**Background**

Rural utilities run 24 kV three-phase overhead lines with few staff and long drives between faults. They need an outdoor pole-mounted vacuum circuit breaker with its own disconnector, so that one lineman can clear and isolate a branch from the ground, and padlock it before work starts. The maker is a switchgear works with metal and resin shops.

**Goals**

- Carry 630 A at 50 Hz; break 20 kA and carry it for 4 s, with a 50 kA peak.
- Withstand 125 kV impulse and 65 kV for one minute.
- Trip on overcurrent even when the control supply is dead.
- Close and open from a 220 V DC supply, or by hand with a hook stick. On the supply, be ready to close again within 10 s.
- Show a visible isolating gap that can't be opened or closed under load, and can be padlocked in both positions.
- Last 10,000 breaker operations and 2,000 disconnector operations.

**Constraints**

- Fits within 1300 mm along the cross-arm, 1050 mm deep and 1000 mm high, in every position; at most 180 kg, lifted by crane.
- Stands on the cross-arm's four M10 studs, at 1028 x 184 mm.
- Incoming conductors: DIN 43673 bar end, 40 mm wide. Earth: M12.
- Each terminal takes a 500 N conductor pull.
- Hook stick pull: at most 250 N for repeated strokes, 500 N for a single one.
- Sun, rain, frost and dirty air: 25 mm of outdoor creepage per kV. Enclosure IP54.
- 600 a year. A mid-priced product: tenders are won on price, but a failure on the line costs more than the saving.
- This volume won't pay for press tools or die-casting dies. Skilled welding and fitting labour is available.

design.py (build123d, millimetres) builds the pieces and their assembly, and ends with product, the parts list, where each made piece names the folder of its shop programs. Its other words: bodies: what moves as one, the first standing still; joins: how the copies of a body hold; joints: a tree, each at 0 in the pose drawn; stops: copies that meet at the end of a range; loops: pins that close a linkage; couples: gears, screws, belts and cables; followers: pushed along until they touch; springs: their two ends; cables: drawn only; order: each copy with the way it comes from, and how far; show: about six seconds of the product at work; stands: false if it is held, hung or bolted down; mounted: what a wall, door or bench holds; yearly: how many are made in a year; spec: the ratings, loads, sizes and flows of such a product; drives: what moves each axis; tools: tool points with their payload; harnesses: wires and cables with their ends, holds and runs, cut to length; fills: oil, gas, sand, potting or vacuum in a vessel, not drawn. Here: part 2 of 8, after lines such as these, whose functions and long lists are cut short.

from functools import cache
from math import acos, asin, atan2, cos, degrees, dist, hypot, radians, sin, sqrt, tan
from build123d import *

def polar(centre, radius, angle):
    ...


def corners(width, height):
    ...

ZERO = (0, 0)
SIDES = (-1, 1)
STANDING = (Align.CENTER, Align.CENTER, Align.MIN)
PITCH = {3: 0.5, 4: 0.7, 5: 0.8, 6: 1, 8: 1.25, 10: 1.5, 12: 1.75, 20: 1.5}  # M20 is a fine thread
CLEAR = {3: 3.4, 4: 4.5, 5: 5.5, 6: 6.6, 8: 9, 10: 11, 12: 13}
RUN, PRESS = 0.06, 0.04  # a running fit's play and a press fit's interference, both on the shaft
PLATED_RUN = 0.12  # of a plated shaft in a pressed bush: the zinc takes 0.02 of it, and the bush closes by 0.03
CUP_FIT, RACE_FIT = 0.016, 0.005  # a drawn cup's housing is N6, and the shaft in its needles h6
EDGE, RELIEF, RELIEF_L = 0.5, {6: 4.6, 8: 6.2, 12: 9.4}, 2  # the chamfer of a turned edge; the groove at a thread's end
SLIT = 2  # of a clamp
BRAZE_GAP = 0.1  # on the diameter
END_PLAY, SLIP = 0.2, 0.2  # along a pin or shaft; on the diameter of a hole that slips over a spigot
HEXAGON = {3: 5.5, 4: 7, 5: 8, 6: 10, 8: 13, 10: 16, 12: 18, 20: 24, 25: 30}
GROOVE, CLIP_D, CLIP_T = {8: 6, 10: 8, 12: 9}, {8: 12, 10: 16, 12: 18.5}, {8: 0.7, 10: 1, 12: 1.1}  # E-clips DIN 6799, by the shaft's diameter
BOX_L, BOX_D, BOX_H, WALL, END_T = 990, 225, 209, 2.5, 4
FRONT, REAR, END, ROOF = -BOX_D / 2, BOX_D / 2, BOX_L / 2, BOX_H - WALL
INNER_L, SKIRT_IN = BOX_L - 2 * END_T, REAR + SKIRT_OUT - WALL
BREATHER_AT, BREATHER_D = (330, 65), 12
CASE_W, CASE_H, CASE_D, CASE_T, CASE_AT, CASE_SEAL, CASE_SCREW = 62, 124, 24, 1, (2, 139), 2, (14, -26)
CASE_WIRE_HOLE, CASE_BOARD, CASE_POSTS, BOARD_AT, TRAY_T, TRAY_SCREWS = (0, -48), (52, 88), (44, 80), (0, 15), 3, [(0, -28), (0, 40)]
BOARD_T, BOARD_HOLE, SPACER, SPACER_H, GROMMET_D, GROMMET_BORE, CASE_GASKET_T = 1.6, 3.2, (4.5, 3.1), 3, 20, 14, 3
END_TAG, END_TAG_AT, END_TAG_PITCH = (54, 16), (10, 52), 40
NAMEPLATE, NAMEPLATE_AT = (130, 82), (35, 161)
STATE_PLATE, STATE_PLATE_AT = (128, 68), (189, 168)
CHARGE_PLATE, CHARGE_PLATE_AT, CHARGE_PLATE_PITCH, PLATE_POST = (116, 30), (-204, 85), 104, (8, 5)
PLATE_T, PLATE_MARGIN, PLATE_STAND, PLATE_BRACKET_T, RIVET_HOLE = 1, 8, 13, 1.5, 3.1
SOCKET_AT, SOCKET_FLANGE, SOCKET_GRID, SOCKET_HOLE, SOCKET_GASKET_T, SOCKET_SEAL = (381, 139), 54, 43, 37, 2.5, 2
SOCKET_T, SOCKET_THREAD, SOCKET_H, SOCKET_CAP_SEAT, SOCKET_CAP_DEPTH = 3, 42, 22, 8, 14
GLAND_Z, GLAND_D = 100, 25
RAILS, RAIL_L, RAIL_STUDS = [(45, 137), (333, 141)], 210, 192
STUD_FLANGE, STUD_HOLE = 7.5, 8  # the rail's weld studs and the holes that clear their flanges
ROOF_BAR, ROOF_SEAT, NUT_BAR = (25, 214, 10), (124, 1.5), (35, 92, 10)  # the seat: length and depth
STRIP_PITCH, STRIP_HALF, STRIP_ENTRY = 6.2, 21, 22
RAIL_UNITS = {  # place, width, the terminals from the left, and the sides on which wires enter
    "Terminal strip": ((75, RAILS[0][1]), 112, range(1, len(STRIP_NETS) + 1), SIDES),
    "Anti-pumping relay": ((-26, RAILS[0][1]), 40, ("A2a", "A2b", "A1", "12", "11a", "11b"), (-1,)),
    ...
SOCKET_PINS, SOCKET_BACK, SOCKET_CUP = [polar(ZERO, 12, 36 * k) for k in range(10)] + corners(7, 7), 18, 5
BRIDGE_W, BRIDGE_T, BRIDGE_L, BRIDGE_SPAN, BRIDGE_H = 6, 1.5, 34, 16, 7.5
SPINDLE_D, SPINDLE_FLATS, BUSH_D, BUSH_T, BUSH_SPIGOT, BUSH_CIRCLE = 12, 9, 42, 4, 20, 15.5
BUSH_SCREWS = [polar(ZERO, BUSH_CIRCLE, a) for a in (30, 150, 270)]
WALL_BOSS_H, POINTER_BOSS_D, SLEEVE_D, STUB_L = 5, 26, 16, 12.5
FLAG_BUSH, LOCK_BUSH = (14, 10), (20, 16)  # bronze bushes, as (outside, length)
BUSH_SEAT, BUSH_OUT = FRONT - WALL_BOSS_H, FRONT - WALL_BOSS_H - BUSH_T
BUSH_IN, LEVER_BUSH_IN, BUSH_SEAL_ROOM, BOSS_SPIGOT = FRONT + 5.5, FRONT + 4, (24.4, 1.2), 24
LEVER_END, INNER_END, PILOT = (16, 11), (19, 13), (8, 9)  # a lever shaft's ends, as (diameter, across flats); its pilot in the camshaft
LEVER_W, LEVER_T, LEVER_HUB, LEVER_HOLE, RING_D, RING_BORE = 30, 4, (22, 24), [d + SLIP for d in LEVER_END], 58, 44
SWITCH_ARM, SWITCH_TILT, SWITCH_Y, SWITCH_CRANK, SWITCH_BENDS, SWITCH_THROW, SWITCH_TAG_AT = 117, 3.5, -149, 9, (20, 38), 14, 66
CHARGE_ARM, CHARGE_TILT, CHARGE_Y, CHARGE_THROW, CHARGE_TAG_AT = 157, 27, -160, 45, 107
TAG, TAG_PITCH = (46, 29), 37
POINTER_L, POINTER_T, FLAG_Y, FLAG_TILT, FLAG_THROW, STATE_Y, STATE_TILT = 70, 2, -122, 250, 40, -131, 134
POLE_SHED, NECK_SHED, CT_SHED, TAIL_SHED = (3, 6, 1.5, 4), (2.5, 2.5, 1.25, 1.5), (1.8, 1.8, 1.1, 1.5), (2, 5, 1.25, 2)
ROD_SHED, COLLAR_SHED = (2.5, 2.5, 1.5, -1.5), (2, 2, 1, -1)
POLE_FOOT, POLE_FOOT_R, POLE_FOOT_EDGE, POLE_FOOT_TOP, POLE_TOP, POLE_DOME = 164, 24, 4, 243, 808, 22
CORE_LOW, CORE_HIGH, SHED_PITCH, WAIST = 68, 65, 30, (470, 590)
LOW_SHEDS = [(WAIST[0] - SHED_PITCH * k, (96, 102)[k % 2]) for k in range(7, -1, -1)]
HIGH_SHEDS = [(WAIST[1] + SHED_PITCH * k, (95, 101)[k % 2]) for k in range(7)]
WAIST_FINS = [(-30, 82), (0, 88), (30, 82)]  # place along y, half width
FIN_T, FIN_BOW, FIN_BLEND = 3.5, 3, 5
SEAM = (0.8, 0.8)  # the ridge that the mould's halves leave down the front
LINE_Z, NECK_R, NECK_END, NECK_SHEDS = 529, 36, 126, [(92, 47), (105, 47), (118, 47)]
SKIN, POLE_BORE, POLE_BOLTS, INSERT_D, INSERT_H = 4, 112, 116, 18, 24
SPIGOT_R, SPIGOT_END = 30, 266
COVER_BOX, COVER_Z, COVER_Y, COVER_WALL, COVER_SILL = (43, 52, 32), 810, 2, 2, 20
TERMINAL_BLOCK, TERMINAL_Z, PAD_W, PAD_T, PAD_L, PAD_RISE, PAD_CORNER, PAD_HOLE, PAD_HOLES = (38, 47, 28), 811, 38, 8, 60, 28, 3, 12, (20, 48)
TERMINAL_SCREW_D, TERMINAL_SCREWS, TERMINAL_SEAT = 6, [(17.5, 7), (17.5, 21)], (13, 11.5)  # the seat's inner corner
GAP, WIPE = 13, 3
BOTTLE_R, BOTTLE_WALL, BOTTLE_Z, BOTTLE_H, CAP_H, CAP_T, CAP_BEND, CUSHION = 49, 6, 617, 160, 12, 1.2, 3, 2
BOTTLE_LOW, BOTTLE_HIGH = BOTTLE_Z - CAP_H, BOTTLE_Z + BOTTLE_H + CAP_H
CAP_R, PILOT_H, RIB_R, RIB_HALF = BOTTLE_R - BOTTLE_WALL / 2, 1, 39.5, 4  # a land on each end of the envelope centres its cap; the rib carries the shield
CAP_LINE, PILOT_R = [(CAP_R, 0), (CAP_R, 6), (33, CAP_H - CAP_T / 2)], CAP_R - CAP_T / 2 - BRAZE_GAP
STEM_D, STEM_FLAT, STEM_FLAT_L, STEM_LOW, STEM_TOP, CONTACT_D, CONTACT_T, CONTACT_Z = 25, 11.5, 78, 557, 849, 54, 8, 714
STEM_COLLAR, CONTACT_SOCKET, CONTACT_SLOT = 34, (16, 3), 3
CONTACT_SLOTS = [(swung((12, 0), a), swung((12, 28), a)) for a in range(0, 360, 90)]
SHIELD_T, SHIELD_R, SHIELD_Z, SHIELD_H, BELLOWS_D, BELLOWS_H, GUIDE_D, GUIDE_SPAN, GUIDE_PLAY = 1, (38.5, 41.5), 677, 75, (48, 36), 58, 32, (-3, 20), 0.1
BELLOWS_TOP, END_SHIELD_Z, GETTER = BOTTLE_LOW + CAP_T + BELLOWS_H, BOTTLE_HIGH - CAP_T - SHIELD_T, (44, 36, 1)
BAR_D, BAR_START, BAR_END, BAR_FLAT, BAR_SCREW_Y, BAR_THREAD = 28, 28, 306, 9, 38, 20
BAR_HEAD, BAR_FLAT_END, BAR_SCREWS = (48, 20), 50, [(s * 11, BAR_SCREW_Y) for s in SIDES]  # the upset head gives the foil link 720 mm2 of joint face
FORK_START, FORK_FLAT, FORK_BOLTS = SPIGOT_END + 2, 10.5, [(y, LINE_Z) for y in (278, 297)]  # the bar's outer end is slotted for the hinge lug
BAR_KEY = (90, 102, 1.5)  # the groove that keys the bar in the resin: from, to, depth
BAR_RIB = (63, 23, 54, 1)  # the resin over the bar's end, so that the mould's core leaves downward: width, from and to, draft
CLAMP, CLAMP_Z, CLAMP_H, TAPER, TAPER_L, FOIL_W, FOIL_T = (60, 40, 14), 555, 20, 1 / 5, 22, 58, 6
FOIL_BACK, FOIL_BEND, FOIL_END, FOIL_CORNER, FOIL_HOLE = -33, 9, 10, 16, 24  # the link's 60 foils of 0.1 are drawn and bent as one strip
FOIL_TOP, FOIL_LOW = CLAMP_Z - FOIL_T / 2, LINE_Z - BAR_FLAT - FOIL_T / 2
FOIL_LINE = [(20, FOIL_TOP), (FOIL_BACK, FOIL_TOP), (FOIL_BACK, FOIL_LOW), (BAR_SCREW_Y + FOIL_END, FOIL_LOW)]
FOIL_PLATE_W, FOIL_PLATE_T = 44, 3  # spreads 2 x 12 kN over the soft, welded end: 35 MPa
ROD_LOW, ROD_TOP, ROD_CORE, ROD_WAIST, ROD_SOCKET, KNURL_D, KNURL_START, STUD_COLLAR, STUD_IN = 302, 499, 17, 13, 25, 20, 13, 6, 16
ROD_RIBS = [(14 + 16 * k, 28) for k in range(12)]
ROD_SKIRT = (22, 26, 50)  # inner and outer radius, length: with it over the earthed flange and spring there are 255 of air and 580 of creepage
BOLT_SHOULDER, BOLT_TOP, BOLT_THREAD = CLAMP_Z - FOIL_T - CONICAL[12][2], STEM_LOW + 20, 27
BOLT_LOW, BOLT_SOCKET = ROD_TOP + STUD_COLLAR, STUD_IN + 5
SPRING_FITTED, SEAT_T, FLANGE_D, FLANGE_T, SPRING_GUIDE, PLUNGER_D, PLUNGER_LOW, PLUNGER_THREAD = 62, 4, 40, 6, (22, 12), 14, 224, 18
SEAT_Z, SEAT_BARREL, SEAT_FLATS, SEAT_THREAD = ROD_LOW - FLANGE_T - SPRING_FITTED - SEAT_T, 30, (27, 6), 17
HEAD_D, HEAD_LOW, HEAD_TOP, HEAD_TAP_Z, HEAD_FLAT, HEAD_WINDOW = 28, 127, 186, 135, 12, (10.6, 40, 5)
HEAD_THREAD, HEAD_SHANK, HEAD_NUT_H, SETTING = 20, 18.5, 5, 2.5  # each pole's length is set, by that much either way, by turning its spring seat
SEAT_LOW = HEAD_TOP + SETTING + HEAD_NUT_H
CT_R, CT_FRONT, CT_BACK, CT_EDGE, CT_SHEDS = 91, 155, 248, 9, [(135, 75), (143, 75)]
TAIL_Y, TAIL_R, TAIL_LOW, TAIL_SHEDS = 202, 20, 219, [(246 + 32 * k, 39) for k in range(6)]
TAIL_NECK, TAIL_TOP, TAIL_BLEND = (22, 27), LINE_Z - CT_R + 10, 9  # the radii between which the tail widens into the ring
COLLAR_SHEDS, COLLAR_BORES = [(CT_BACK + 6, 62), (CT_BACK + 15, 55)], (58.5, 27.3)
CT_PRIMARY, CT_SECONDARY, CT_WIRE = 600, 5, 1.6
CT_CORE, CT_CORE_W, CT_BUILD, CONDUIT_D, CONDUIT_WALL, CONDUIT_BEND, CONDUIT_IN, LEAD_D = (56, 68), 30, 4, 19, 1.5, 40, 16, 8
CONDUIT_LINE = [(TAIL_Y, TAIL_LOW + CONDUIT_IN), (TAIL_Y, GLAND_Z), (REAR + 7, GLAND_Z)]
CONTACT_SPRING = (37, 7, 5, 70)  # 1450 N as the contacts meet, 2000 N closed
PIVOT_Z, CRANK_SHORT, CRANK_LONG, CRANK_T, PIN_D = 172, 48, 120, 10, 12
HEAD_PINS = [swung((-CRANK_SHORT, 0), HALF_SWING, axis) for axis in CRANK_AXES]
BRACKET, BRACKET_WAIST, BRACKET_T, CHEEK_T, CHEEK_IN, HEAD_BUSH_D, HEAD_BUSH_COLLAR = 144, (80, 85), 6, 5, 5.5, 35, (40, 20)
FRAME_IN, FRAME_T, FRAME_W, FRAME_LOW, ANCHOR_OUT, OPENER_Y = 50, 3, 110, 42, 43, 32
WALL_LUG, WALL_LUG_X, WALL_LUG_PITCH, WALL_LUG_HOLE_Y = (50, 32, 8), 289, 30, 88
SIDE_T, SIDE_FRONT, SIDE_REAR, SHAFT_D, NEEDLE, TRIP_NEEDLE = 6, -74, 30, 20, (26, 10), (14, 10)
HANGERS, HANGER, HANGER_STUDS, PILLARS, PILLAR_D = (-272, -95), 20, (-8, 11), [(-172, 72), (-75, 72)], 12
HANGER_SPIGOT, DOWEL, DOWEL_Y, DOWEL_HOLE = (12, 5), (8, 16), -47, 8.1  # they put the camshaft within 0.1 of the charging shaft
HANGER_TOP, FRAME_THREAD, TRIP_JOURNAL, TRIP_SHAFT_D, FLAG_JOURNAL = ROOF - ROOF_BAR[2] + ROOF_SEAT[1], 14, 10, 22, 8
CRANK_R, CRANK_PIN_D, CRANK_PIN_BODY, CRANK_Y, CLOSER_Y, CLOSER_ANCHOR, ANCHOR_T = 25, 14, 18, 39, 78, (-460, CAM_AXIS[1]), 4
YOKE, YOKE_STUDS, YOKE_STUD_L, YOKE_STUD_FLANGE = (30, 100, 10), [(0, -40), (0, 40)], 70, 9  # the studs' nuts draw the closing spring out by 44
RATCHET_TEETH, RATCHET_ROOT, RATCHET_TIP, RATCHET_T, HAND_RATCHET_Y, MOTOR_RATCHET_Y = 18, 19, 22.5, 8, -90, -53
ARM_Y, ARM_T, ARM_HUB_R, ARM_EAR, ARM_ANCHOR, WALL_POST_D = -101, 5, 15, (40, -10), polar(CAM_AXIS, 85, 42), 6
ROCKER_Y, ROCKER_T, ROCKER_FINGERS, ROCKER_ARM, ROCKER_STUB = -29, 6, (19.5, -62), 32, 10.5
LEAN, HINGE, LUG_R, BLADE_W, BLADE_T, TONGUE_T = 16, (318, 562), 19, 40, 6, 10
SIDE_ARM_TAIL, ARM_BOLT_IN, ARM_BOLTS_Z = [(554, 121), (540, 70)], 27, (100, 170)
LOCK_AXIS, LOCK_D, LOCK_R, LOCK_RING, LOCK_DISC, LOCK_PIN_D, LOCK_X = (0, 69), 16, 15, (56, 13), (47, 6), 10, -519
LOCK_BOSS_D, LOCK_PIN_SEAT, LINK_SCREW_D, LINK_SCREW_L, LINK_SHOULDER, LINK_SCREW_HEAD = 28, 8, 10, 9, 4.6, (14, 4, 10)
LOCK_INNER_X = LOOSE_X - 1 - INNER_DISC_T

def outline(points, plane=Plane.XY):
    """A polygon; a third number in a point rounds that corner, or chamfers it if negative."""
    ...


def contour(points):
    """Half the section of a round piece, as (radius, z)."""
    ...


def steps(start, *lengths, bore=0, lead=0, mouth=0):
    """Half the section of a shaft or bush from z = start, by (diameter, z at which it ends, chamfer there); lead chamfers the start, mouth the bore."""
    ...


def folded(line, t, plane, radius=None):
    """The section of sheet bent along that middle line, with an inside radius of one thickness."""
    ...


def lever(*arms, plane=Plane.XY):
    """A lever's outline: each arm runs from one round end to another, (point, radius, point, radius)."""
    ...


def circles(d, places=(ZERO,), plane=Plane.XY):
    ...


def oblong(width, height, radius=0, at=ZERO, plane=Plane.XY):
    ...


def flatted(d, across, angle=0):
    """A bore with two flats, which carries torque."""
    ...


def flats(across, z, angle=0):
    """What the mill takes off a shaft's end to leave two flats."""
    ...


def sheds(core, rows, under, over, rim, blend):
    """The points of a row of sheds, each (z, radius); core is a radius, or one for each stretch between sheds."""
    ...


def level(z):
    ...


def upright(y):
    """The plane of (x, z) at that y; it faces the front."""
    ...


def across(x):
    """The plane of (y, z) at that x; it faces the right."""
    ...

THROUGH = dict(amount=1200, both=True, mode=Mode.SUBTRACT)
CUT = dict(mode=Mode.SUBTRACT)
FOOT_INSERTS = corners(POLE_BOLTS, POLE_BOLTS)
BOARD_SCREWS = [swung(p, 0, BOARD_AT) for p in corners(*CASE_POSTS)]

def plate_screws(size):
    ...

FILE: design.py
def make_roof_bar():
    # Spans the roof from wall to wall; the mechanism's seat and dowel hole are cut in the welded box, measured from the charging shaft's boss
    with BuildPart() as bar:
        extrude(oblong(*ROOF_BAR[:2]), ROOF_BAR[2])
        extrude(oblong(ROOF_BAR[0], ROOF_SEAT[0], at=(0, (SIDE_FRONT + SIDE_REAR) / 2)), ROOF_SEAT[1], **CUT)
        extrude(circles(8, [(0, y) for y in HANGER_STUDS]), **THROUGH)
        extrude(circles(DOWEL[0] - CUP_FIT, [(0, DOWEL_Y)]), **THROUGH)
    return bar.part


def make_wall_lug():
    # Welded square to the wall, which is y = 0, for the damper frame's cross tie
    width, depth, thick = WALL_LUG
    with BuildPart() as lug:
        extrude(outline([(-width / 2, 0), (-width / 2, -depth, 6), (width / 2, -depth, 6), (width / 2, 0)]), thick)
        extrude(circles(8, [(x, WALL_LUG_HOLE_Y - REAR + WALL) for x, y in pair(WALL_LUG_PITCH)]), **THROUGH)
    return lug.part


def make_nut_bar():
    # Welded into the corner of rear wall and end plate, for the bolts of a disconnector arm
    with BuildPart() as bar:
        extrude(oblong(*NUT_BAR[:2], at=(ARM_BOLT_IN - END_T - NUT_BAR[0] / 2, 0)), NUT_BAR[2])
        extrude(circles(10, [(0, z - sum(ARM_BOLTS_Z) / 2) for z in ARM_BOLTS_Z]), **THROUGH)
    return bar.part


def make_interlock_boss():
    """It takes a bronze bush at each end, with grease between them; its outer end is a cup round the interlock disc; z = 0 is the end plate's outer face."""
    with BuildPart() as boss:
        revolve(steps(-END - LOCK_INNER_X + 0.5, (LOCK_BOSS_D, 0), (*LOCK_RING, EDGE), bore=LOCK_BUSH[0], lead=EDGE))
        extrude(circles(LOCK_DISC[0] + 2, plane=level(LOCK_RING[1])), -LOCK_DISC[1] - 0.5, **CUT)
        chamfer(boss.edges().filter_by(GeomType.CIRCLE).group_by(SortBy.RADIUS)[0], EDGE)
    return boss.part


def plate_bracket(size):
    with BuildPart() as bracket:
        side, face = size[0] / 2, PLATE_STAND - PLATE_BRACKET_T / 2
        extrude(folded([(-side, 0), (-side, face), (side, face), (side, 0)], PLATE_BRACKET_T, Plane.XZ), size[1] / 2 + 1, both=True)
        extrude(circles(CLEAR[3], plate_screws(size)), **THROUGH)
    return bracket.part


def make_nameplate_bracket():
    return plate_bracket(NAMEPLATE)


def make_position_bracket():
    return plate_bracket(STATE_PLATE)


def label(size, holes, radius=1.5, hole=CLEAR[3]):
    with BuildPart() as plate:
        extrude(oblong(*size, radius), PLATE_T)
        extrude(circles(hole, holes), **THROUGH)
    return plate.part


def pair(pitch, middle=0):
    return [(middle + s * pitch / 2, 0) for s in SIDES]


def make_nameplate():
    return label(NAMEPLATE, plate_screws(NAMEPLATE))


def make_position_plate():
    return label(STATE_PLATE, plate_screws(STATE_PLATE))


def make_charge_plate():
    return label(CHARGE_PLATE, pair(CHARGE_PLATE_PITCH))


def make_end_tag():
    return label(END_TAG, pair(END_TAG_PITCH), 5)


def make_tag():
    return label(TAG, pair(TAG_PITCH), hole=RIVET_HOLE)


def make_earth_tag():
    with BuildPart() as tag:
        extrude(lever((ZERO, 11, (22, 0), 7)), PLATE_T)
        extrude(circles(CLEAR[12]), **THROUGH)
    return tag.part


def make_case_cover():
    """Roof, face and floor in one strip, open toward z = 0; the two sides are welded on all along."""
    y, top = (CASE_H - CASE_T) / 2, CASE_D - CASE_T / 2
    with BuildPart() as cover:
        extrude(folded([(-y, 0), (-y, top), (y, top), (y, 0)], CASE_T, Plane.YZ), CASE_W / 2 - CASE_T, both=True)
    return cover.part


def make_case_side():
    half = CASE_H / 2
    with BuildPart() as side:
        extrude(outline([(-half, 0), (half, 0), (half, CASE_D, 2 * CASE_T), (-half, CASE_D, 2 * CASE_T)]), CASE_T)
        extrude(circles(CLEAR[3], [(CASE_SCREW[1], CASE_SCREW[0] - CASE_SEAL)]), **THROUGH)
    return side.part


def make_case_tray():
    # Carries the delay board under the cover
    side, top = (CASE_W - TRAY_T) / 2 - CASE_T, CASE_D - 4
    with BuildPart() as tray:
        extrude(folded([(-side, top), (-side, TRAY_T / 2), (side, TRAY_T / 2), (side, top)], TRAY_T, Plane.XZ), CASE_H / 2 - CASE_T - 0.3, both=True)
        extrude(circles(3, [(CASE_SCREW[1], CASE_SCREW[0] - CASE_SEAL)], Plane.YZ), **THROUGH)
        for d, places in ((3, TRAY_SCREWS + BOARD_SCREWS), (GROMMET_D - 2, [CASE_WIRE_HOLE])):
            extrude(circles(d, places), **THROUGH)
    return tray.part


def make_case_gasket():
    with BuildPart() as gasket:
        extrude(oblong(CASE_W + 4, CASE_H + 4, 2), CASE_GASKET_T)
        extrude(circles(5, TRAY_SCREWS + BOARD_SCREWS), **THROUGH)
        extrude(circles(GROMMET_D + 3, [CASE_WIRE_HOLE]), **THROUGH)
    return gasket.part


def make_delay_board():
    with BuildPart() as board:
        extrude(oblong(*CASE_BOARD), BOARD_T)
        extrude(circles(BOARD_HOLE, corners(*CASE_POSTS)), **THROUGH)
    return board.part


def make_socket_gasket():
    with BuildPart() as gasket:
        extrude(oblong(SOCKET_FLANGE + 6, SOCKET_FLANGE + 4, 6), SOCKET_GASKET_T)
        extrude(circles(SOCKET_HOLE), **THROUGH)
        extrude(circles(CLEAR[4], corners(SOCKET_GRID, SOCKET_GRID)), **THROUGH)
    return gasket.part


def make_socket():
    with BuildPart() as socket:
        extrude(oblong(SOCKET_FLANGE, SOCKET_FLANGE, 5), SOCKET_T)
        revolve(steps(-SOCKET_BACK, (SOCKET_HOLE - 1, SOCKET_T), (SOCKET_THREAD, SOCKET_H)))
        extrude(circles(35, plane=level(SOCKET_H)), -12, **CUT)
        extrude(circles(2.5, SOCKET_PINS, level(10)), 8)
        extrude(circles(3, SOCKET_PINS, level(-SOCKET_BACK)), -SOCKET_CUP)
        extrude(circles(CLEAR[4], corners(SOCKET_GRID, SOCKET_GRID)), **THROUGH)
    return socket.part


def make_socket_cap():
    r, depth = SOCKET_THREAD / 2, SOCKET_CAP_DEPTH
    with BuildPart() as cap:
        revolve(contour([(r, 0), (r + 4, 0), (r + 4, depth + 3, 3), (3, depth + 3), (3, depth + 6, 1), (0, depth + 6), (0, depth), (r, depth)]))
    return cap.part


ANCHOR_W, ANCHOR_OUTSIDE, ANCHOR_NOSE, ANCHOR_BACK = 30, 28, 14, (ANCHOR_T - INNER_L) / 2 + YOKE[2] - CLOSER_ANCHOR[0]
ANCHOR_LINE = [(x, s * (ANCHOR_OUTSIDE - ANCHOR_T) / 2) for s in SIDES for x in (ANCHOR_BACK, ANCHOR_NOSE)[::s]]


def make_spring_anchor():
    with BuildPart() as anchor:
        extrude(folded(ANCHOR_LINE, ANCHOR_T, Plane.XZ), ANCHOR_W / 2, both=True)
        extrude(circles(PIN_D), **THROUGH)
    return anchor.part


def make_anchor_yoke():
    # Carries the spring anchor, and is drawn along two studs onto the left end plate
    with BuildPart() as yoke:
        extrude(oblong(*YOKE[:2]), YOKE[2])
        extrude(circles(YOKE_STUD_FLANGE + 1, YOKE_STUDS), **THROUGH)
    return yoke.part


def make_rail():
    """Hat rail 35 x 7.5, EN 60715."""
    half = [(13.5, 0), (13.5, 6.5), (17.5, 6.5), (17.5, 7.5), (12.5, 7.5), (12.5, 1)]
    with BuildPart() as rail:
        extrude(outline(half + [(-y, z) for y, z in half[::-1]], Plane.YZ), RAIL_L / 2, both=True)
        extrude(circles(STUD_HOLE, pair(RAIL_STUDS)), **THROUGH)
    return rail.part


def entries(name):
    """Where the terminals of a unit lie along its rail."""
    pins = RAIL_UNITS[name][2]
    return {pin: STRIP_PITCH * (k - (len(pins) - 1) / 2) for k, pin in enumerate(pins)}


def rail_unit(name):
    """Snaps onto the hat rail."""
    (at, width, pins, sides), ways = RAIL_UNITS[name], entries(name).values()
    half = [(17.7, 7.5), (17.7, 6.3), (16.3, 6.3), (18, 3), (STRIP_HALF, 3), (STRIP_HALF, 30), (13, 44)]
    with BuildPart() as unit:
        extrude(outline(half + [(-y, z) for y, z in half[::-1]], Plane.YZ), width / 2, both=True)
        for s in sides:
            extrude(circles(4, [(x, s * 8) for x in ways], level(44)), -6, **CUT)
            extrude(circles(4, [(x, STRIP_ENTRY) for x in ways], upright(s * STRIP_HALF)), s * 10, **CUT)
    return unit.part


BRIDGE_LINE = [(s * x / 2, z) for s in SIDES for x, z in [(BRIDGE_SPAN, BRIDGE_H), (BRIDGE_SPAN, BRIDGE_T / 2), (BRIDGE_L, BRIDGE_T / 2)][::s]]


def make_tie_bridge():
    # A strap, spot welded to the wall, to which the harness is tied
    with BuildPart() as bridge:
        extrude(folded(BRIDGE_LINE, BRIDGE_T, Plane.XZ), BRIDGE_W / 2, both=True)
    return bridge.part


def make_gland():
    with BuildPart() as gland:
        revolve(steps(-10, (GLAND_D, 0), (27, 28), bore=16))
        for z, height in ((0, 5), (10, 14)):
            with BuildSketch(level(z)):
                RegularPolygon(15, 6, major_radius=False)
            extrude(amount=height)
        extrude(circles(CONDUIT_D, plane=level(6)), 30, **CUT)
    return gland.part


def make_breather():
    """Drains condensate and evens out the pressure in the box; z = 0 is its shoulder."""
    with BuildPart() as plug:
        add(hexagon(BREATHER_D, 8))
        extrude(circles(BREATHER_D), -8)
        extrude(circles(5, plane=level(5)), -13, **CUT)
        extrude(circles(2, [(0, 3.5)], Plane.XZ), **THROUGH)
    return plug.part


def make_grommet():
    bore, seat = GROMMET_BORE / 2, GROMMET_D / 2
    with BuildPart() as grommet:
        revolve(contour([(bore, -END_T - 2), (seat - 0.5, -END_T - 2), (seat + 1, -END_T), (seat, -END_T), (seat, 0), (seat + 2, 0), (seat + 2, 2), (bore, 2)]))
    return grommet.part


# ---------------------------------------------------------------- levers, pointers and their shafts (a shaft's z is -y)

def flanged_bush(bore, inner_end):
    with BuildPart() as bush:
        revolve(steps(BUSH_SEAT - inner_end, (BUSH_SPIGOT - RUN, 0), (BUSH_D, BUSH_T, EDGE), bore=bore, lead=EDGE, mouth=EDGE))
        extrude(circles(CLEAR[4], BUSH_SCREWS), **THROUGH)
    return bush.part


def make_shaft_bush():
    return flanged_bush(SPINDLE_D, BUSH_IN)


def make_lever_bush():
    return flanged_bush(LEVER_END[0], LEVER_BUSH_IN)


def make_lever_hub():
    # Welded behind its lever; its long flats take a hand's full force
    with BuildPart() as hub:
        revolve(steps(0, (*LEVER_HUB, EDGE)))
        extrude(flatted(*LEVER_END), **THROUGH)
    return hub.part


def make_switch_lever():
    low, high = LEVER_T / 2, SWITCH_CRANK + LEVER_T / 2
    half = [(SWITCH_BENDS[0], low), (SWITCH_BENDS[1], high), (SWITCH_ARM - RING_BORE / 2, high)]
    with BuildPart() as arm:
        extrude(folded([(-x, z) for x, z in half[::-1]] + half, LEVER_T, Plane.XZ), LEVER_W / 2, both=True)
        extrude(circles(RING_D, pair(2 * SWITCH_ARM), level(SWITCH_CRANK)), LEVER_T)
        extrude(circles(RING_BORE, pair(2 * SWITCH_ARM)), **THROUGH)
        extrude(circles(RIVET_HOLE, pair(TAG_PITCH, -SWITCH_TAG_AT) + pair(TAG_PITCH, SWITCH_TAG_AT)), **THROUGH)
        extrude(flatted(*LEVER_HOLE), **THROUGH)
    return arm.part


def make_charging_lever():
    with BuildPart() as arm:
        extrude(lever((ZERO, LEVER_W / 2, (CHARGE_ARM, 0), LEVER_W / 2)), LEVER_T)
        extrude(circles(RING_D, [(CHARGE_ARM, 0)]), LEVER_T)
        extrude(circles(RING_BORE, [(CHARGE_ARM, 0)]), **THROUGH)
        extrude(circles(RIVET_HOLE, pair(TAG_PITCH, CHARGE_TAG_AT)), **THROUGH)
        extrude(flatted(*LEVER_HOLE), **THROUGH)
    return arm.part


def make_pointer():
    with BuildPart() as pointer:
        extrude(lever((ZERO, 13, (POINTER_L - 13, 0), 3.5)), POINTER_T)
        extrude(outline([(POINTER_L - 14, -7), (POINTER_L + 1, 0, 0.5), (POINTER_L - 14, 7)]), POINTER_T)
        extrude(flatted(SPINDLE_D, SPINDLE_FLATS), **THROUGH)
    return pointer.part


JOURNAL = SPINDLE_D - RUN
SEALED = [(JOURNAL, -FRONT - 1), (9.6, -FRONT + 1)]  # the O-ring's groove, in the wall's plane
CLIPPED = [(JOURNAL, -BUSH_IN - 1.4), (GROOVE[SPINDLE_D], -BUSH_IN - END_PLAY)]  # the E-clip's groove, behind the bush
POINTER_SEAT, FEELER_SEAT = POINTER_T - 0.2, -HAND_RATCHET_Y - 0.5


def lever_shaft(y, tilt, start, *tail):
    """After its tail: the seat of the arm behind the wall, a collar, the journal with its O-ring, and flats and an M8 stub for the lever at that y."""
    shoulder, journal = LEVER_T - 0.3 - y, LEVER_END[0] - RUN
    with BuildPart() as shaft:
        revolve(steps(start, *tail, (INNER_END[0], -LEVER_BUSH_IN - END_PLAY), (journal, -BUSH_SEAT - 3.5), (13.6, -BUSH_SEAT - 1.5), (journal, shoulder, 1),
                      (RELIEF[8], shoulder + RELIEF_L), (8, shoulder + STUB_L, 1), lead=1))
        extrude(flats(LEVER_END[1], -y - LEVER_HUB[1], tilt), 50, **CUT)
        extrude(flats(INNER_END[1], ARM_T - ARM_Y), -ARM_T, **CUT)
    return shaft.part


def sleeve(outside, bore, length):
    with BuildPart() as tube:
        revolve(steps(0, (outside, length, EDGE), bore=bore, lead=EDGE, mouth=EDGE))
    return tube.part


def make_switch_sleeve():
    # Keeps the stop arm on its flats
    return sleeve(SLEEVE_D, SPINDLE_D + 0.1, SIDE_FRONT - SIDE_T - ARM_Y - 0.5)


def make_pointer_sleeve():
    return sleeve(SLEEVE_D, SPINDLE_D + 0.1, BUSH_OUT - STATE_Y - END_PLAY)


def make_switch_shaft():
    shoulder = -ROCKER_Y + 0.3
    with BuildPart() as shaft:
        add(lever_shaft(SWITCH_Y, SWITCH_TILT, shoulder - ROCKER_STUB, (8, shoulder - RELIEF_L), (RELIEF[8], shoulder, EDGE), (JOURNAL, -ARM_Y)))
        extrude(flats(SPINDLE_FLATS, -ROCKER_Y + ROCKER_T), -20, **CUT)
    return shaft.part


def make_charging_shaft():
    return lever_shaft(CHARGE_Y, CHARGE_TILT, -ARM_Y - PILOT[1], (PILOT[0] - 0.1, -ARM_Y))


def make_flag_shaft():
    with BuildPart() as shaft:
        revolve(steps(-SIDE_FRONT + 0.5, (FLAG_JOURNAL - RUN, -SIDE_FRONT + SIDE_T + 0.3, EDGE), *CLIPPED, *SEALED, (JOURNAL, -BUSH_SEAT + END_PLAY),
                      (SLEEVE_D, -FLAG_Y), (JOURNAL, -FLAG_Y + POINTER_SEAT), lead=EDGE))
        extrude(flats(SPINDLE_FLATS, -FLAG_Y, FLAG_TILT), 20, **CUT)
        extrude(flats(SPINDLE_FLATS, FEELER_SEAT), -20, **CUT)
        extrude(circles(5, plane=level(-FLAG_Y + POINTER_SEAT)), -9, **CUT)
    return shaft.part


def make_position_shaft():
    with BuildPart() as shaft:
        revolve(steps(-FRAME_IN - FRAME_T - 9, *CLIPPED, *SEALED, (JOURNAL, -STATE_Y + POINTER_SEAT), lead=1))
        extrude(flats(SPINDLE_FLATS, -STATE_Y, STATE_TILT), 20, **CUT)
        extrude(flats(SPINDLE_FLATS, CRANK_T / 2), -80, **CUT)
        extrude(circles(5, plane=level(-STATE_Y + POINTER_SEAT)), -9, **CUT)
    return shaft.part


# ---------------------------------------------------------------- poles (z as in the product)

def along_line(points):
    """Half the section of something round about the lower terminal, from points (radius, y)."""
    return outline(points, level(LINE_Z))


LINE_AXIS, TAIL_AXIS = Axis((0, 0, LINE_Z), (0, 1, 0)), Axis((0, TAIL_Y, 0), (0, 0, 1))
CAVITY_TOP = BOTTLE_LOW - CUSHION
CUSHION_OUTSIDE = [(BOTTLE_R + CUSHION, CAVITY_TOP), (BOTTLE_R + CUSHION, BOTTLE_HIGH + CUSHION, 6), (STEM_D / 2, BOTTLE_HIGH + CUSHION)]


@cache
def pole_solid():
    """The resin's outside."""
    with BuildPart() as solid:
        extrude(oblong(POLE_FOOT, POLE_FOOT, POLE_FOOT_R, plane=level(BOX_H)), POLE_FOOT_TOP - BOX_H)
        fillet(solid.edges().group_by(Axis.Z)[-1], POLE_FOOT_EDGE)
        revolve(contour([(0, BOX_H), (CORE_LOW - SKIN, BOX_H), (CORE_LOW - SKIN, WAIST[1] - 6), (CORE_HIGH - SKIN, WAIST[1]),
                         (CORE_HIGH - SKIN, POLE_TOP - SKIN, POLE_DOME - SKIN), (0, POLE_TOP - SKIN)]))
        revolve(along_line([(0, 0), (NECK_R - 3, 0), (NECK_R - 3, NECK_END), (SPIGOT_R, NECK_END), (SPIGOT_R, SPIGOT_END, 2), (0, SPIGOT_END)]), LINE_AXIS)
    return solid.part


def make_pole_body():
    width, near, far, draft = BAR_RIB
    with BuildPart() as body:
        add(pole_solid())
        extrude(oblong(*SEAM, at=(0, -POLE_FOOT / 2), plane=level(BOX_H)), POLE_FOOT_TOP - POLE_FOOT_EDGE - BOX_H)
        revolve(contour([(0, BOX_H), (POLE_BORE / 2, BOX_H), (POLE_BORE / 2 - 2.3, WAIST[0]), (BOTTLE_R + 0.5, CAVITY_TOP), *CUSHION_OUTSIDE,
                         (STEM_D / 2, POLE_TOP), (0, POLE_TOP)]), **CUT)
        extrude(oblong(width, far - near, 5, (0, (far + near) / 2), level(CAVITY_TOP)), LINE_Z - BAR_FLAT + 1 - CAVITY_TOP, taper=draft)
        add(lower_terminal_blank(), **CUT)
        with Locations(*[(u, v, BOX_H) for u, v in FOOT_INSERTS]):
            add(foot_insert_blank(), **CUT)
        revolve(steps(BOX_H, (131, BOX_H + 3.1), bore=120.5), **CUT)  # groove for the O-ring 120 x 4
        extrude(circles(INSERT_D + 6, FOOT_INSERTS, level(BOX_H)), 1.55, **CUT)  # room for an O-ring 18 x 2 round each bolt
    return body.part


def make_pole_jacket():
    cores = [CORE_LOW] * (len(LOW_SHEDS) + 1) + [CORE_HIGH] * len(HIGH_SHEDS)
    with BuildPart() as jacket:
        revolve(contour([(STEM_D / 2, POLE_FOOT_TOP), (CORE_LOW + 5, POLE_FOOT_TOP), (CORE_LOW, POLE_FOOT_TOP + 6),
                         *sheds(cores, LOW_SHEDS + HIGH_SHEDS, *POLE_SHED), (CORE_HIGH, POLE_TOP, POLE_DOME), (STEM_D / 2, POLE_TOP)]))
        with BuildSketch(level(WAIST[0])) as waist:
            Circle(CORE_LOW)
            for y, half in WAIST_FINS:
                add(oblong(2 * (half - 2 * FIN_BOW), FIN_T, at=(0, y)))
            fillet([v for v in waist.vertices() if abs(hypot(v.X, v.Y) - CORE_LOW) < 1e-4], FIN_BLEND)
        extrude(amount=WAIST[1] - WAIST[0])
        for core, low, high in ((CORE_LOW, POLE_FOOT_TOP, WAIST[1]), (CORE_HIGH, WAIST[1], HIGH_SHEDS[-1][0])):
            extrude(oblong(*SEAM, at=(0, -core), plane=level(low)), high - low)
        for y, half in WAIST_FINS:
            with BuildSketch(upright(y)):
                with BuildLine():
                    for s, z in zip(SIDES, WAIST):
                        ThreePointArc((s * (half - FIN_BOW), WAIST[0]), (s * half, sum(WAIST) / 2), (s * (half - FIN_BOW), WAIST[1]))
                        Line((FIN_BOW - half, z), (half - FIN_BOW, z))
                make_face()
            extrude(amount=FIN_T / 2, both=True)
        revolve(along_line([(0, 40), (NECK_R, 40), *sheds(NECK_R, NECK_SHEDS, *NECK_SHED), (NECK_R, NECK_END), (0, NECK_END)]), LINE_AXIS)
        add(pole_solid(), **CUT)
    return jacket.part


def foot_insert_blank():
    with BuildPart() as blank:
        revolve(steps(0, (INSERT_D, 10), (INSERT_D - 3, 15), (INSERT_D, INSERT_H)))
    return blank.part


def make_foot_insert():
    with BuildPart() as insert:
        add(foot_insert_blank())
        extrude(circles(10), INSERT_H - 5, **CUT)
    return insert.part


@cache
def lower_terminal_blank():
    r, (start, end, depth), head, neck = BAR_D / 2, BAR_KEY, BAR_HEAD[0] / 2, BAR_START + BAR_HEAD[1]
    with BuildPart() as bar:
        revolve(along_line([(0, BAR_START), (head, BAR_START, -1), (head, neck, -1), (r, neck), (r, start), (r - depth, start + 2), (r - depth, end - 2), (r, end),
                            (r, FORK_START), (r - EDGE, FORK_START + 1), (r - EDGE, BAR_END, -1), (0, BAR_END)]), LINE_AXIS)
        extrude(oblong(BAR_HEAD[0], 2 * BAR_FLAT_END, plane=level(LINE_Z - BAR_FLAT)), -BAR_D, **CUT)
    return bar.part


def make_lower_terminal():
    """Hard drawn, and never brazed: its threads and the fork's cheeks keep their strength."""
    middle, length = (FORK_START + BAR_END) / 2, BAR_END - FORK_START
    with BuildPart() as bar:
        add(lower_terminal_blank())
        extrude(circles(8, BAR_SCREWS, level(LINE_Z - BAR_FLAT)), BAR_THREAD, **CUT)
        for x in (0, *[s * (FORK_FLAT + TONGUE_T / 2) for s in SIDES]):
            extrude(oblong(TONGUE_T, length, at=(x, middle)), **THROUGH)
        extrude(circles(CLEAR[8], FORK_BOLTS, Plane.YZ), **THROUGH)
    return bar.part


def make_envelope(stock=0):
    """stock: what is fired on the caps' seats, to be ground off."""
    inner, middle = BOTTLE_R - BOTTLE_WALL, BOTTLE_H / 2
    half = [(RIB_R, middle - RIB_HALF, 1), (inner, middle - RIB_HALF - inner + RIB_R, 2), (inner, -PILOT_H, -EDGE), (PILOT_R + stock, -PILOT_H),
            (PILOT_R + stock, -stock), (BOTTLE_R, -stock)]
    with BuildPart() as envelope:
        revolve(contour(half + [(r, BOTTLE_H - z, *edge) for r, z, *edge in half[::-1]]))
    return envelope.part


def end_cap(hole):
    """A cup that is brazed to the envelope edge on, at z = 0: its thin skirt yields as it shrinks more than the ceramic."""
    with BuildPart() as cap:
        revolve(folded([*CAP_LINE, (hole / 2, CAP_LINE[-1][1])], CAP_T, Plane.XZ, CAP_BEND))
    return cap.part


def make_fixed_cap():
    return end_cap(STEM_D + BRAZE_GAP)


def make_moving_cap():
    return end_cap(GUIDE_D)


def make_cushion():
    top, mouth = BOTTLE_Z + BOTTLE_H, BELLOWS_D[0] / 2
    with BuildPart() as cushion:
        revolve(contour([(mouth, BOTTLE_LOW + CAP_T / 2), (mouth, CAVITY_TOP), *CUSHION_OUTSIDE, (STEM_D / 2, BOTTLE_HIGH - CAP_T / 2),
                         *[(r, top + z, CAP_BEND * (z > 0)) for r, z in CAP_LINE[::-1]], (BOTTLE_R, top), (BOTTLE_R, BOTTLE_Z),
                         *[(r, BOTTLE_Z - z, CAP_BEND * (z > 0)) for r, z in CAP_LINE]]))
        with Locations((0, 0, top), Pos(0, 0, BOTTLE_Z) * Rot(180, 0, 0)):
            add(make_fixed_cap(), **CUT)
    return cushion.part

def make_fixed_stem():
    back, (socket, depth) = CONTACT_Z + CONTACT_T, CONTACT_SOCKET
    with BuildPart() as stem:
        revolve(steps(back - depth, (socket - BRAZE_GAP, back), (STEM_COLLAR, END_SHIELD_Z), (STEM_D, STEM_TOP, 1.5), lead=EDGE))
    return stem.part


def taper_r(z):
    """The radius of the moving stem's tapered end."""
    return (STEM_D - TAPER * (STEM_LOW + TAPER_L - z)) / 2


def make_moving_stem():
    back, (socket, depth), collar = CONTACT_Z - GAP - CONTACT_T, CONTACT_SOCKET, BELLOWS_TOP + SHIELD_T
    spigot = (socket - BRAZE_GAP) / 2
    with BuildPart() as stem:
        revolve(contour([(0, STEM_LOW), (taper_r(STEM_LOW), STEM_LOW, -EDGE), (STEM_D / 2, STEM_LOW + TAPER_L), (STEM_D / 2, collar), (STEM_COLLAR / 2, collar),
                         (STEM_COLLAR / 2, back), (spigot, back), (spigot, back + depth, -EDGE), (0, back + depth)]))
        extrude(oblong(10, STEM_D, at=(STEM_FLAT + 5, 0), plane=level(STEM_LOW)), STEM_FLAT_L, **CUT)  # the flat keeps the bellows from twisting
        extrude(circles(12, plane=level(STEM_LOW)), BOLT_TOP - STEM_LOW + 6, **CUT)
    return stem.part


def slotted(disc):
    """Four slots drive the arc round a contact's rim."""
    with BuildPart() as contact:
        add(disc)
        extrude(lever(*[(start, CONTACT_SLOT / 2, end, CONTACT_SLOT / 2) for start, end in CONTACT_SLOTS]), **THROUGH)
    return contact.part


def make_contact():
    """z = 0 is the arcing face."""
    r, floor = CONTACT_SOCKET[0] / 2, CONTACT_T - CONTACT_SOCKET[1]
    with BuildPart() as disc:
        revolve(contour([(0, 1), (r, 1), (r + 1, 0), (CONTACT_D / 2, 0, 2.5), (CONTACT_D / 2, CONTACT_T, 1), (r, CONTACT_T), (r, floor), (0, floor)]))
    return slotted(disc.part)


def make_vapour_shield():
    """Its shoulder lies on the cone of the envelope's rib, on which it can grow in the furnace; its ends keep 13 from the shields of both terminals."""
    low, high = SHIELD_R
    seat = BOTTLE_Z + BOTTLE_H / 2 + RIB_HALF - SHIELD_Z + SHIELD_T / sqrt(2) + low - RIB_R
    with BuildPart() as shield:
        revolve(folded([(low - 5.5, 0), (low - 2.5, 0), (low, 7), (low, seat), (high, seat + high - low), (high, SHIELD_H - 9), (high - 5, SHIELD_H)],
                       SHIELD_T, Plane.XZ, 3))
    return shield.part


def make_shield_cup():
    """Hangs over the bellows on the moving stem, and under the cap on the fixed one."""
    with BuildPart() as cup:
        revolve(folded([((STEM_D + BRAZE_GAP) / 2, SHIELD_T / 2), (27.5, SHIELD_T / 2), (27.5, -22)], SHIELD_T, Plane.XZ, 3))
    return cup.part


def make_bellows():
    return ring(*BELLOWS_D, BELLOWS_H)


def make_stem_guide():
    """Moulded; it bears on the stem at its mouth, and the flat keeps the stem from turning."""
    (low, high), seat = GUIDE_SPAN, GUIDE_D / 2 - GUIDE_PLAY
    relief = [(seat + 2.6, 0), (seat + 2.5, -1, 0.9), (seat, -1, 0.9)]
    with BuildPart() as guide:
        revolve(contour([(0, low), (22, low), (21.9, 0), *relief, (seat, 2.5), (GUIDE_D / 2 - 0.5, 4), (GUIDE_D / 2 - 1, high), (0, high)]))
        with BuildSketch(level(high)) as bore:
            Circle(STEM_D / 2 + GUIDE_PLAY)
            with Locations((STEM_FLAT + GUIDE_PLAY, 0)):
                Rectangle(10, STEM_D, align=(Align.MIN, Align.CENTER), mode=Mode.SUBTRACT)
            fillet(bore.vertices(), 1.5)
        extrude(amount=low - high, taper=-0.5, **CUT)
    return guide.part


PAD_ROOT = (COVER_Y - TERMINAL_BLOCK[1] / 2 + 4, TERMINAL_BLOCK[2])
PAD_PLANE = Plane((0, *PAD_ROOT), (1, 0, 0), (0, sin(radians(PAD_RISE)), cos(radians(PAD_RISE))))


def clamp_cuts(d, screws):
    """What a block loses to clamp a stem on its z: the bore, a slit toward +y, and the screws' threads and holes."""
    with BuildPart() as cuts:
        extrude(circles(STEM_D), 40)
        extrude(oblong(SLIT, 40, at=(0, 20)), 40)
        extrude(circles(d, screws, Plane.YZ), -20)
        extrude(circles(CLEAR[d], screws, Plane.YZ), 20)
    return cuts.part


def terminal_side():
    """Block and pad, seen along x."""
    (width, length, height), slope = TERMINAL_BLOCK, tan(radians(PAD_RISE))
    front, back, tip = COVER_Y - length / 2, COVER_Y + length / 2, polar(PAD_ROOT, PAD_L, 180 - PAD_RISE)
    chin = polar(tip, PAD_T, 270 - PAD_RISE)
    return outline([(front, 0, 1), (back, 0, 1), (back, height, 2), (tip[0] + (tip[1] - height) / slope, height, 8.5), tip, chin,
                    (front, chin[1] - (front - chin[0]) * slope, 8.5)], Plane.YZ)


def make_upper_terminal():
    with BuildPart() as terminal:
        extrude(terminal_side(), PAD_W / 2, both=True)
        fillet(terminal.edges().filter_by(Axis(PAD_PLANE.origin, PAD_PLANE.z_dir)), PAD_CORNER)
        extrude(circles(PAD_HOLE, [(0, -v) for v in PAD_HOLES], PAD_PLANE), -2 * PAD_T, **CUT)
        add(clamp_cuts(TERMINAL_SCREW_D, TERMINAL_SCREWS), **CUT)
        with Locations(TERMINAL_SEAT):
            Box(*TERMINAL_BLOCK, align=Align.MIN, **CUT)  # the screws' heads lie under the cover
    return terminal.part


def make_terminal_cover():
    width, length, height = COVER_BOX
    with BuildPart() as cover:
        extrude(oblong(width, length, 2, (0, COVER_Y)), height)
        extrude(circles(STEM_D + 2 * COVER_WALL), STEM_TOP - COVER_Z + 2 * COVER_WALL)
        fillet(cover.edges().group_by(Axis.Z)[-1], 1.5)
        extrude(oblong(width - 2 * COVER_WALL, length - 2 * COVER_WALL, 1, (0, COVER_Y)), height - COVER_WALL, **CUT)
        extrude(circles(STEM_D - 0.7), STEM_TOP - COVER_Z + COVER_WALL, **CUT)
        extrude(oblong(width - 2 * COVER_WALL, 10, at=(0, COVER_Y - length / 2), plane=level(COVER_SILL)), height + 5 - COVER_SILL, **CUT)
    return cover.part


def make_stem_clamp():
    """The stem bolt draws it 0.2 up the stem's taper. A fork from the pole's mouth holds its ends, beside the foil link, so that the bolt's 70 N m pass by the bellows."""
    with BuildPart() as clamp:
        extrude(oblong(*CLAMP), CLAMP_H)
        revolve(contour([ZERO, *[(taper_r(CLAMP_Z + z) - PRESS / 2, z) for z in (0, CLAMP_H)], (0, CLAMP_H)]), **CUT)
    return clamp.part


def make_stem_bolt():
    """Its hexagon reaches down through the foil link for a socket; the drive rod is screwed into it afterwards."""
    with BuildPart() as part:
        with Locations((0, 0, BOLT_LOW)):
            add(hexagon(12, BOLT_SHOULDER - BOLT_LOW))
        revolve(steps(BOLT_SHOULDER, (12, BOLT_TOP, 1)))
        extrude(circles(12, plane=level(BOLT_LOW)), BOLT_SOCKET, **CUT)
    return part.part


def make_foil_link():
    """A stack of copper foils, welded solid at its ends; the stem bolt passes through the lower leg."""
    with BuildPart() as link:
        extrude(folded(FOIL_LINE, FOIL_T, Plane.YZ, FOIL_BEND), FOIL_W / 2, both=True)
        chamfer(link.edges().filter_by(Axis.Z).group_by(Axis.Y)[-1], FOIL_CORNER)
        extrude(circles(CLEAR[12]), **THROUGH)
        extrude(circles(FOIL_HOLE, plane=level(FOIL_LOW)), FOIL_T, both=True, **CUT)
        extrude(circles(CLEAR[8], BAR_SCREWS), **THROUGH)
    return link.part


def make_foil_plate():
    with BuildPart() as plate:
        extrude(oblong(FOIL_PLATE_W, 2 * FOIL_END, at=(0, BAR_SCREW_Y)), FOIL_PLATE_T)
        chamfer(plate.edges().filter_by(Axis.Z).group_by(Axis.Y)[-1], FOIL_CORNER - (FOIL_W - FOIL_PLATE_W) / 2)
        fillet(plate.edges().filter_by(Axis.Z), 3)
        extrude(circles(CLEAR[8], BAR_SCREWS), **THROUGH)
    return plate.part


# An insert's neck and knurled head, as (radius, depth)
ROD_ANCHOR = [(KNURL_D / 2 - 3, 0), (KNURL_D / 2 - 3, KNURL_START - 3), (KNURL_D / 2, KNURL_START), (KNURL_D / 2, ROD_SOCKET, 3), (0, ROD_SOCKET)]


def make_drive_rod():
    length, (inner, outer, skirt) = ROD_TOP - ROD_LOW, ROD_SKIRT
    cores = [ROD_CORE] * 2 + [ROD_WAIST] * (len(ROD_RIBS) - 4) + [ROD_CORE] * 3
    with BuildPart() as rod:
        revolve(contour([ZERO, (inner - 1, 0), (inner, -skirt, 1.5), (outer, -skirt, 1.5), (outer, 5, 3), (ROD_CORE, 5), *sheds(cores, ROD_RIBS, *ROD_SHED),
                         (ROD_CORE, length), (0, length)]))
        revolve(contour([ZERO, *ROD_ANCHOR]), **CUT)
        revolve(contour([(r, length - z, *edge) for r, z, *edge in [ZERO, *ROD_ANCHOR]]), **CUT)
    return rod.part


def make_rod_stud():
    """Set in threadlocker with 15 N m, by a key in the wipe screw, while the fork still holds the stem clamp."""
    with BuildPart() as stud:
        revolve(steps(0, (2 * ROD_ANCHOR[0][0], 2), (HEXAGON[12] - 1, STUD_COLLAR), (RELIEF[12], STUD_COLLAR + RELIEF_L + 1), (12, STUD_COLLAR + STUD_IN, 1)))
        revolve(contour([(r, -z, *edge) for r, z, *edge in [ZERO, *ROD_ANCHOR]]))
    return stud.part


def make_rod_plunger():
    """Slides and swivels in the spring seat, which goes on after the contacts have met; the screw in its end holds the spring's preload."""
    end, (guide, length) = PLUNGER_LOW - ROD_LOW, SPRING_GUIDE
    with BuildPart() as plunger:
        revolve(steps(end, (PLUNGER_D - RUN, -FLANGE_T - length, 1), (guide, -FLANGE_T, EDGE), (FLANGE_D, 0, EDGE), lead=EDGE))
        revolve(contour([ZERO, *ROD_ANCHOR]))
        extrude(circles(8, plane=level(end)), PLUNGER_THREAD, **CUT)
    return plunger.part


def make_spring_seat():
    """Runs in the head bush. Its flats stand under the pole bracket while the breaker is open: a turn on the push head's thread moves the contact by 1.5."""
    top, (guide, length) = SEAT_Z + SEAT_T, SPRING_GUIDE
    with BuildPart() as seat:
        revolve(steps(SEAT_LOW, (SEAT_BARREL - PLATED_RUN, SEAT_Z, EDGE), (FLANGE_D, top, EDGE), (guide, top + length, 1), bore=PLUNGER_D, lead=EDGE))
        revolve(steps(SEAT_LOW, (HEAD_THREAD, SEAT_LOW + SEAT_THREAD), (HEAD_THREAD - PITCH[HEAD_THREAD], PLUNGER_LOW)), **CUT)
        extrude(flats(SEAT_FLATS[0], SEAT_LOW), SEAT_FLATS[1], **CUT)
    return seat.part


def make_contact_spring():
    return coil_spring(CONTACT_SPRING, SPRING_FITTED)


def make_push_head():
    pin_x, pin_z = HEAD_PINS[1]
    with BuildPart() as head:
        revolve(steps(HEAD_LOW, (HEAD_D, HEAD_TOP, EDGE), (HEAD_THREAD, HEAD_TOP + HEAD_SHANK, 1), lead=1.5))
        extrude(oblong(*HEAD_WINDOW, (0, pin_z), Plane.YZ), **THROUGH)
        extrude(lever(((-0.5, pin_z), PIN_D / 2, (pin_x + 0.5, pin_z), PIN_D / 2), plane=Plane.XZ), **THROUGH)
        extrude(oblong(20, 20, at=(0, HEAD_TAP_Z - 1), plane=across(-HEAD_FLAT)), -5, **CUT)
        extrude(circles(6, [(0, HEAD_TAP_Z)], across(-HEAD_FLAT)), HEAD_FLAT + 2, **CUT)
    return head.part


# ---------------------------------------------------------------- current transformers

def make_transformer_body():
    with BuildPart() as body:
        revolve(along_line([(SPIGOT_R + 0.5, NECK_END), (NECK_R + 6, NECK_END), *sheds(NECK_R + 6, CT_SHEDS, *CT_SHED), (NECK_R + 6, CT_FRONT),
                            (CT_R, CT_FRONT, CT_EDGE), (CT_R, CT_BACK, CT_EDGE), (SPIGOT_R + 0.5, CT_BACK)]), LINE_AXIS)
        tail = sheds([TAIL_R] * len(TAIL_SHEDS) + [TAIL_NECK[0]], TAIL_SHEDS, *TAIL_SHED)
        revolve(outline([(0, TAIL_LOW), (TAIL_R, TAIL_LOW, 2), *tail, (TAIL_NECK[1], TAIL_TOP), (0, TAIL_TOP)], upright(TAIL_Y)), TAIL_AXIS)
        fillet(body.edges().filter_by(GeomType.BSPLINE), TAIL_BLEND)
        extrude(circles(CONDUIT_D + SLIP, [(0, TAIL_Y)], level(TAIL_LOW)), CONDUIT_IN, **CUT)
        with Locations((0, TAIL_Y, TAIL_LOW)):
            Cone(LEAD_D, LEAD_D / 2, LINE_Z - sum(CT_CORE) / 2 - TAIL_LOW, align=STANDING, **CUT)  # duct for the leads
        with Locations(Pos(0, TAIL_Y, LINE_Z) * Rot(90, 0, 0)):
            for insert in (make_transformer_winding(), make_transformer_core()):
                add(insert, **CUT)
    return body.part


def make_transformer_core():
    with BuildPart() as core:
        revolve(steps(-CT_CORE_W / 2, (2 * CT_CORE[1], CT_CORE_W / 2), bore=2 * CT_CORE[0]))
    return core.part


def make_transformer_winding():
    """120 turns for 600/5 A; both ends leave at the gap in the bottom."""
    inner, outer, half = CT_CORE[0] - CT_BUILD, CT_CORE[1] + CT_BUILD, CT_CORE_W / 2 + CT_BUILD
    with BuildPart() as winding:
        revolve(contour([(inner, -half, CT_BUILD), (outer, -half, CT_BUILD), (outer, half, CT_BUILD), (inner, half, CT_BUILD)]))
        add(make_transformer_core(), **CUT)
        extrude(oblong(2 * CT_WIRE, CT_CORE_W - 6, plane=upright(-sum(CT_CORE) / 2)), CT_R, **CUT)
    return winding.part


def make_conduit():
    with BuildPart() as conduit:
        with BuildLine(Plane.YZ):
            FilletPolyline(*CONDUIT_LINE, radius=CONDUIT_BEND)
        with BuildSketch(level(TAIL_LOW + CONDUIT_IN)):
            with Locations((0, TAIL_Y)):
                Circle(CONDUIT_D / 2)
                Circle(CONDUIT_D / 2 - CONDUIT_WALL, mode=Mode.SUBTRACT)
        sweep()
    return conduit.part


def make_shed_collar():
    # Stretched over spigot and bar behind the transformer
    end, spigot, bar = FORK_START, COLLAR_BORES[0] / 2, COLLAR_BORES[1] / 2
    with BuildPart() as collar:
        revolve(contour([(spigot, CT_BACK), (NECK_R, CT_BACK), *sheds(NECK_R, COLLAR_SHEDS, *COLLAR_SHED), (NECK_R, end), (bar, end), (bar, SPIGOT_END),
                         (spigot, SPIGOT_END)]))
    return collar.part


# ---------------------------------------------------------------- linkage

def make_pole_bracket():
    with BuildPart() as plate:
        extrude(oblong(BRACKET, BRACKET, 12), BRACKET_T)
        extrude(circles(BRACKET_WAIST[0], [polar(ZERO, BRACKET_WAIST[1], a) for a in (90, 180, 270)]), **THROUGH)
        extrude(circles(HEAD_BUSH_D), **THROUGH)
        extrude(circles(CLEAR[10], FOOT_INSERTS), **THROUGH)
    return plate.part


def make_bracket_cheek():
    top = ROOF - BRACKET_T - PIVOT_Z
    with BuildPart() as cheek:
        extrude(outline([(-20, top), (-14, -14, 10), (14, -14, 10), (20, top)]), CHEEK_T)
        extrude(circles(PIN_D), **THROUGH)
    return cheek.part


def make_head_bush():
    with BuildPart() as bush:
        revolve(steps(-BRACKET_T, (HEAD_BUSH_D + PRESS, 0), (*HEAD_BUSH_COLLAR, EDGE), bore=SEAT_BARREL, lead=EDGE, mouth=EDGE))
    return bush.part
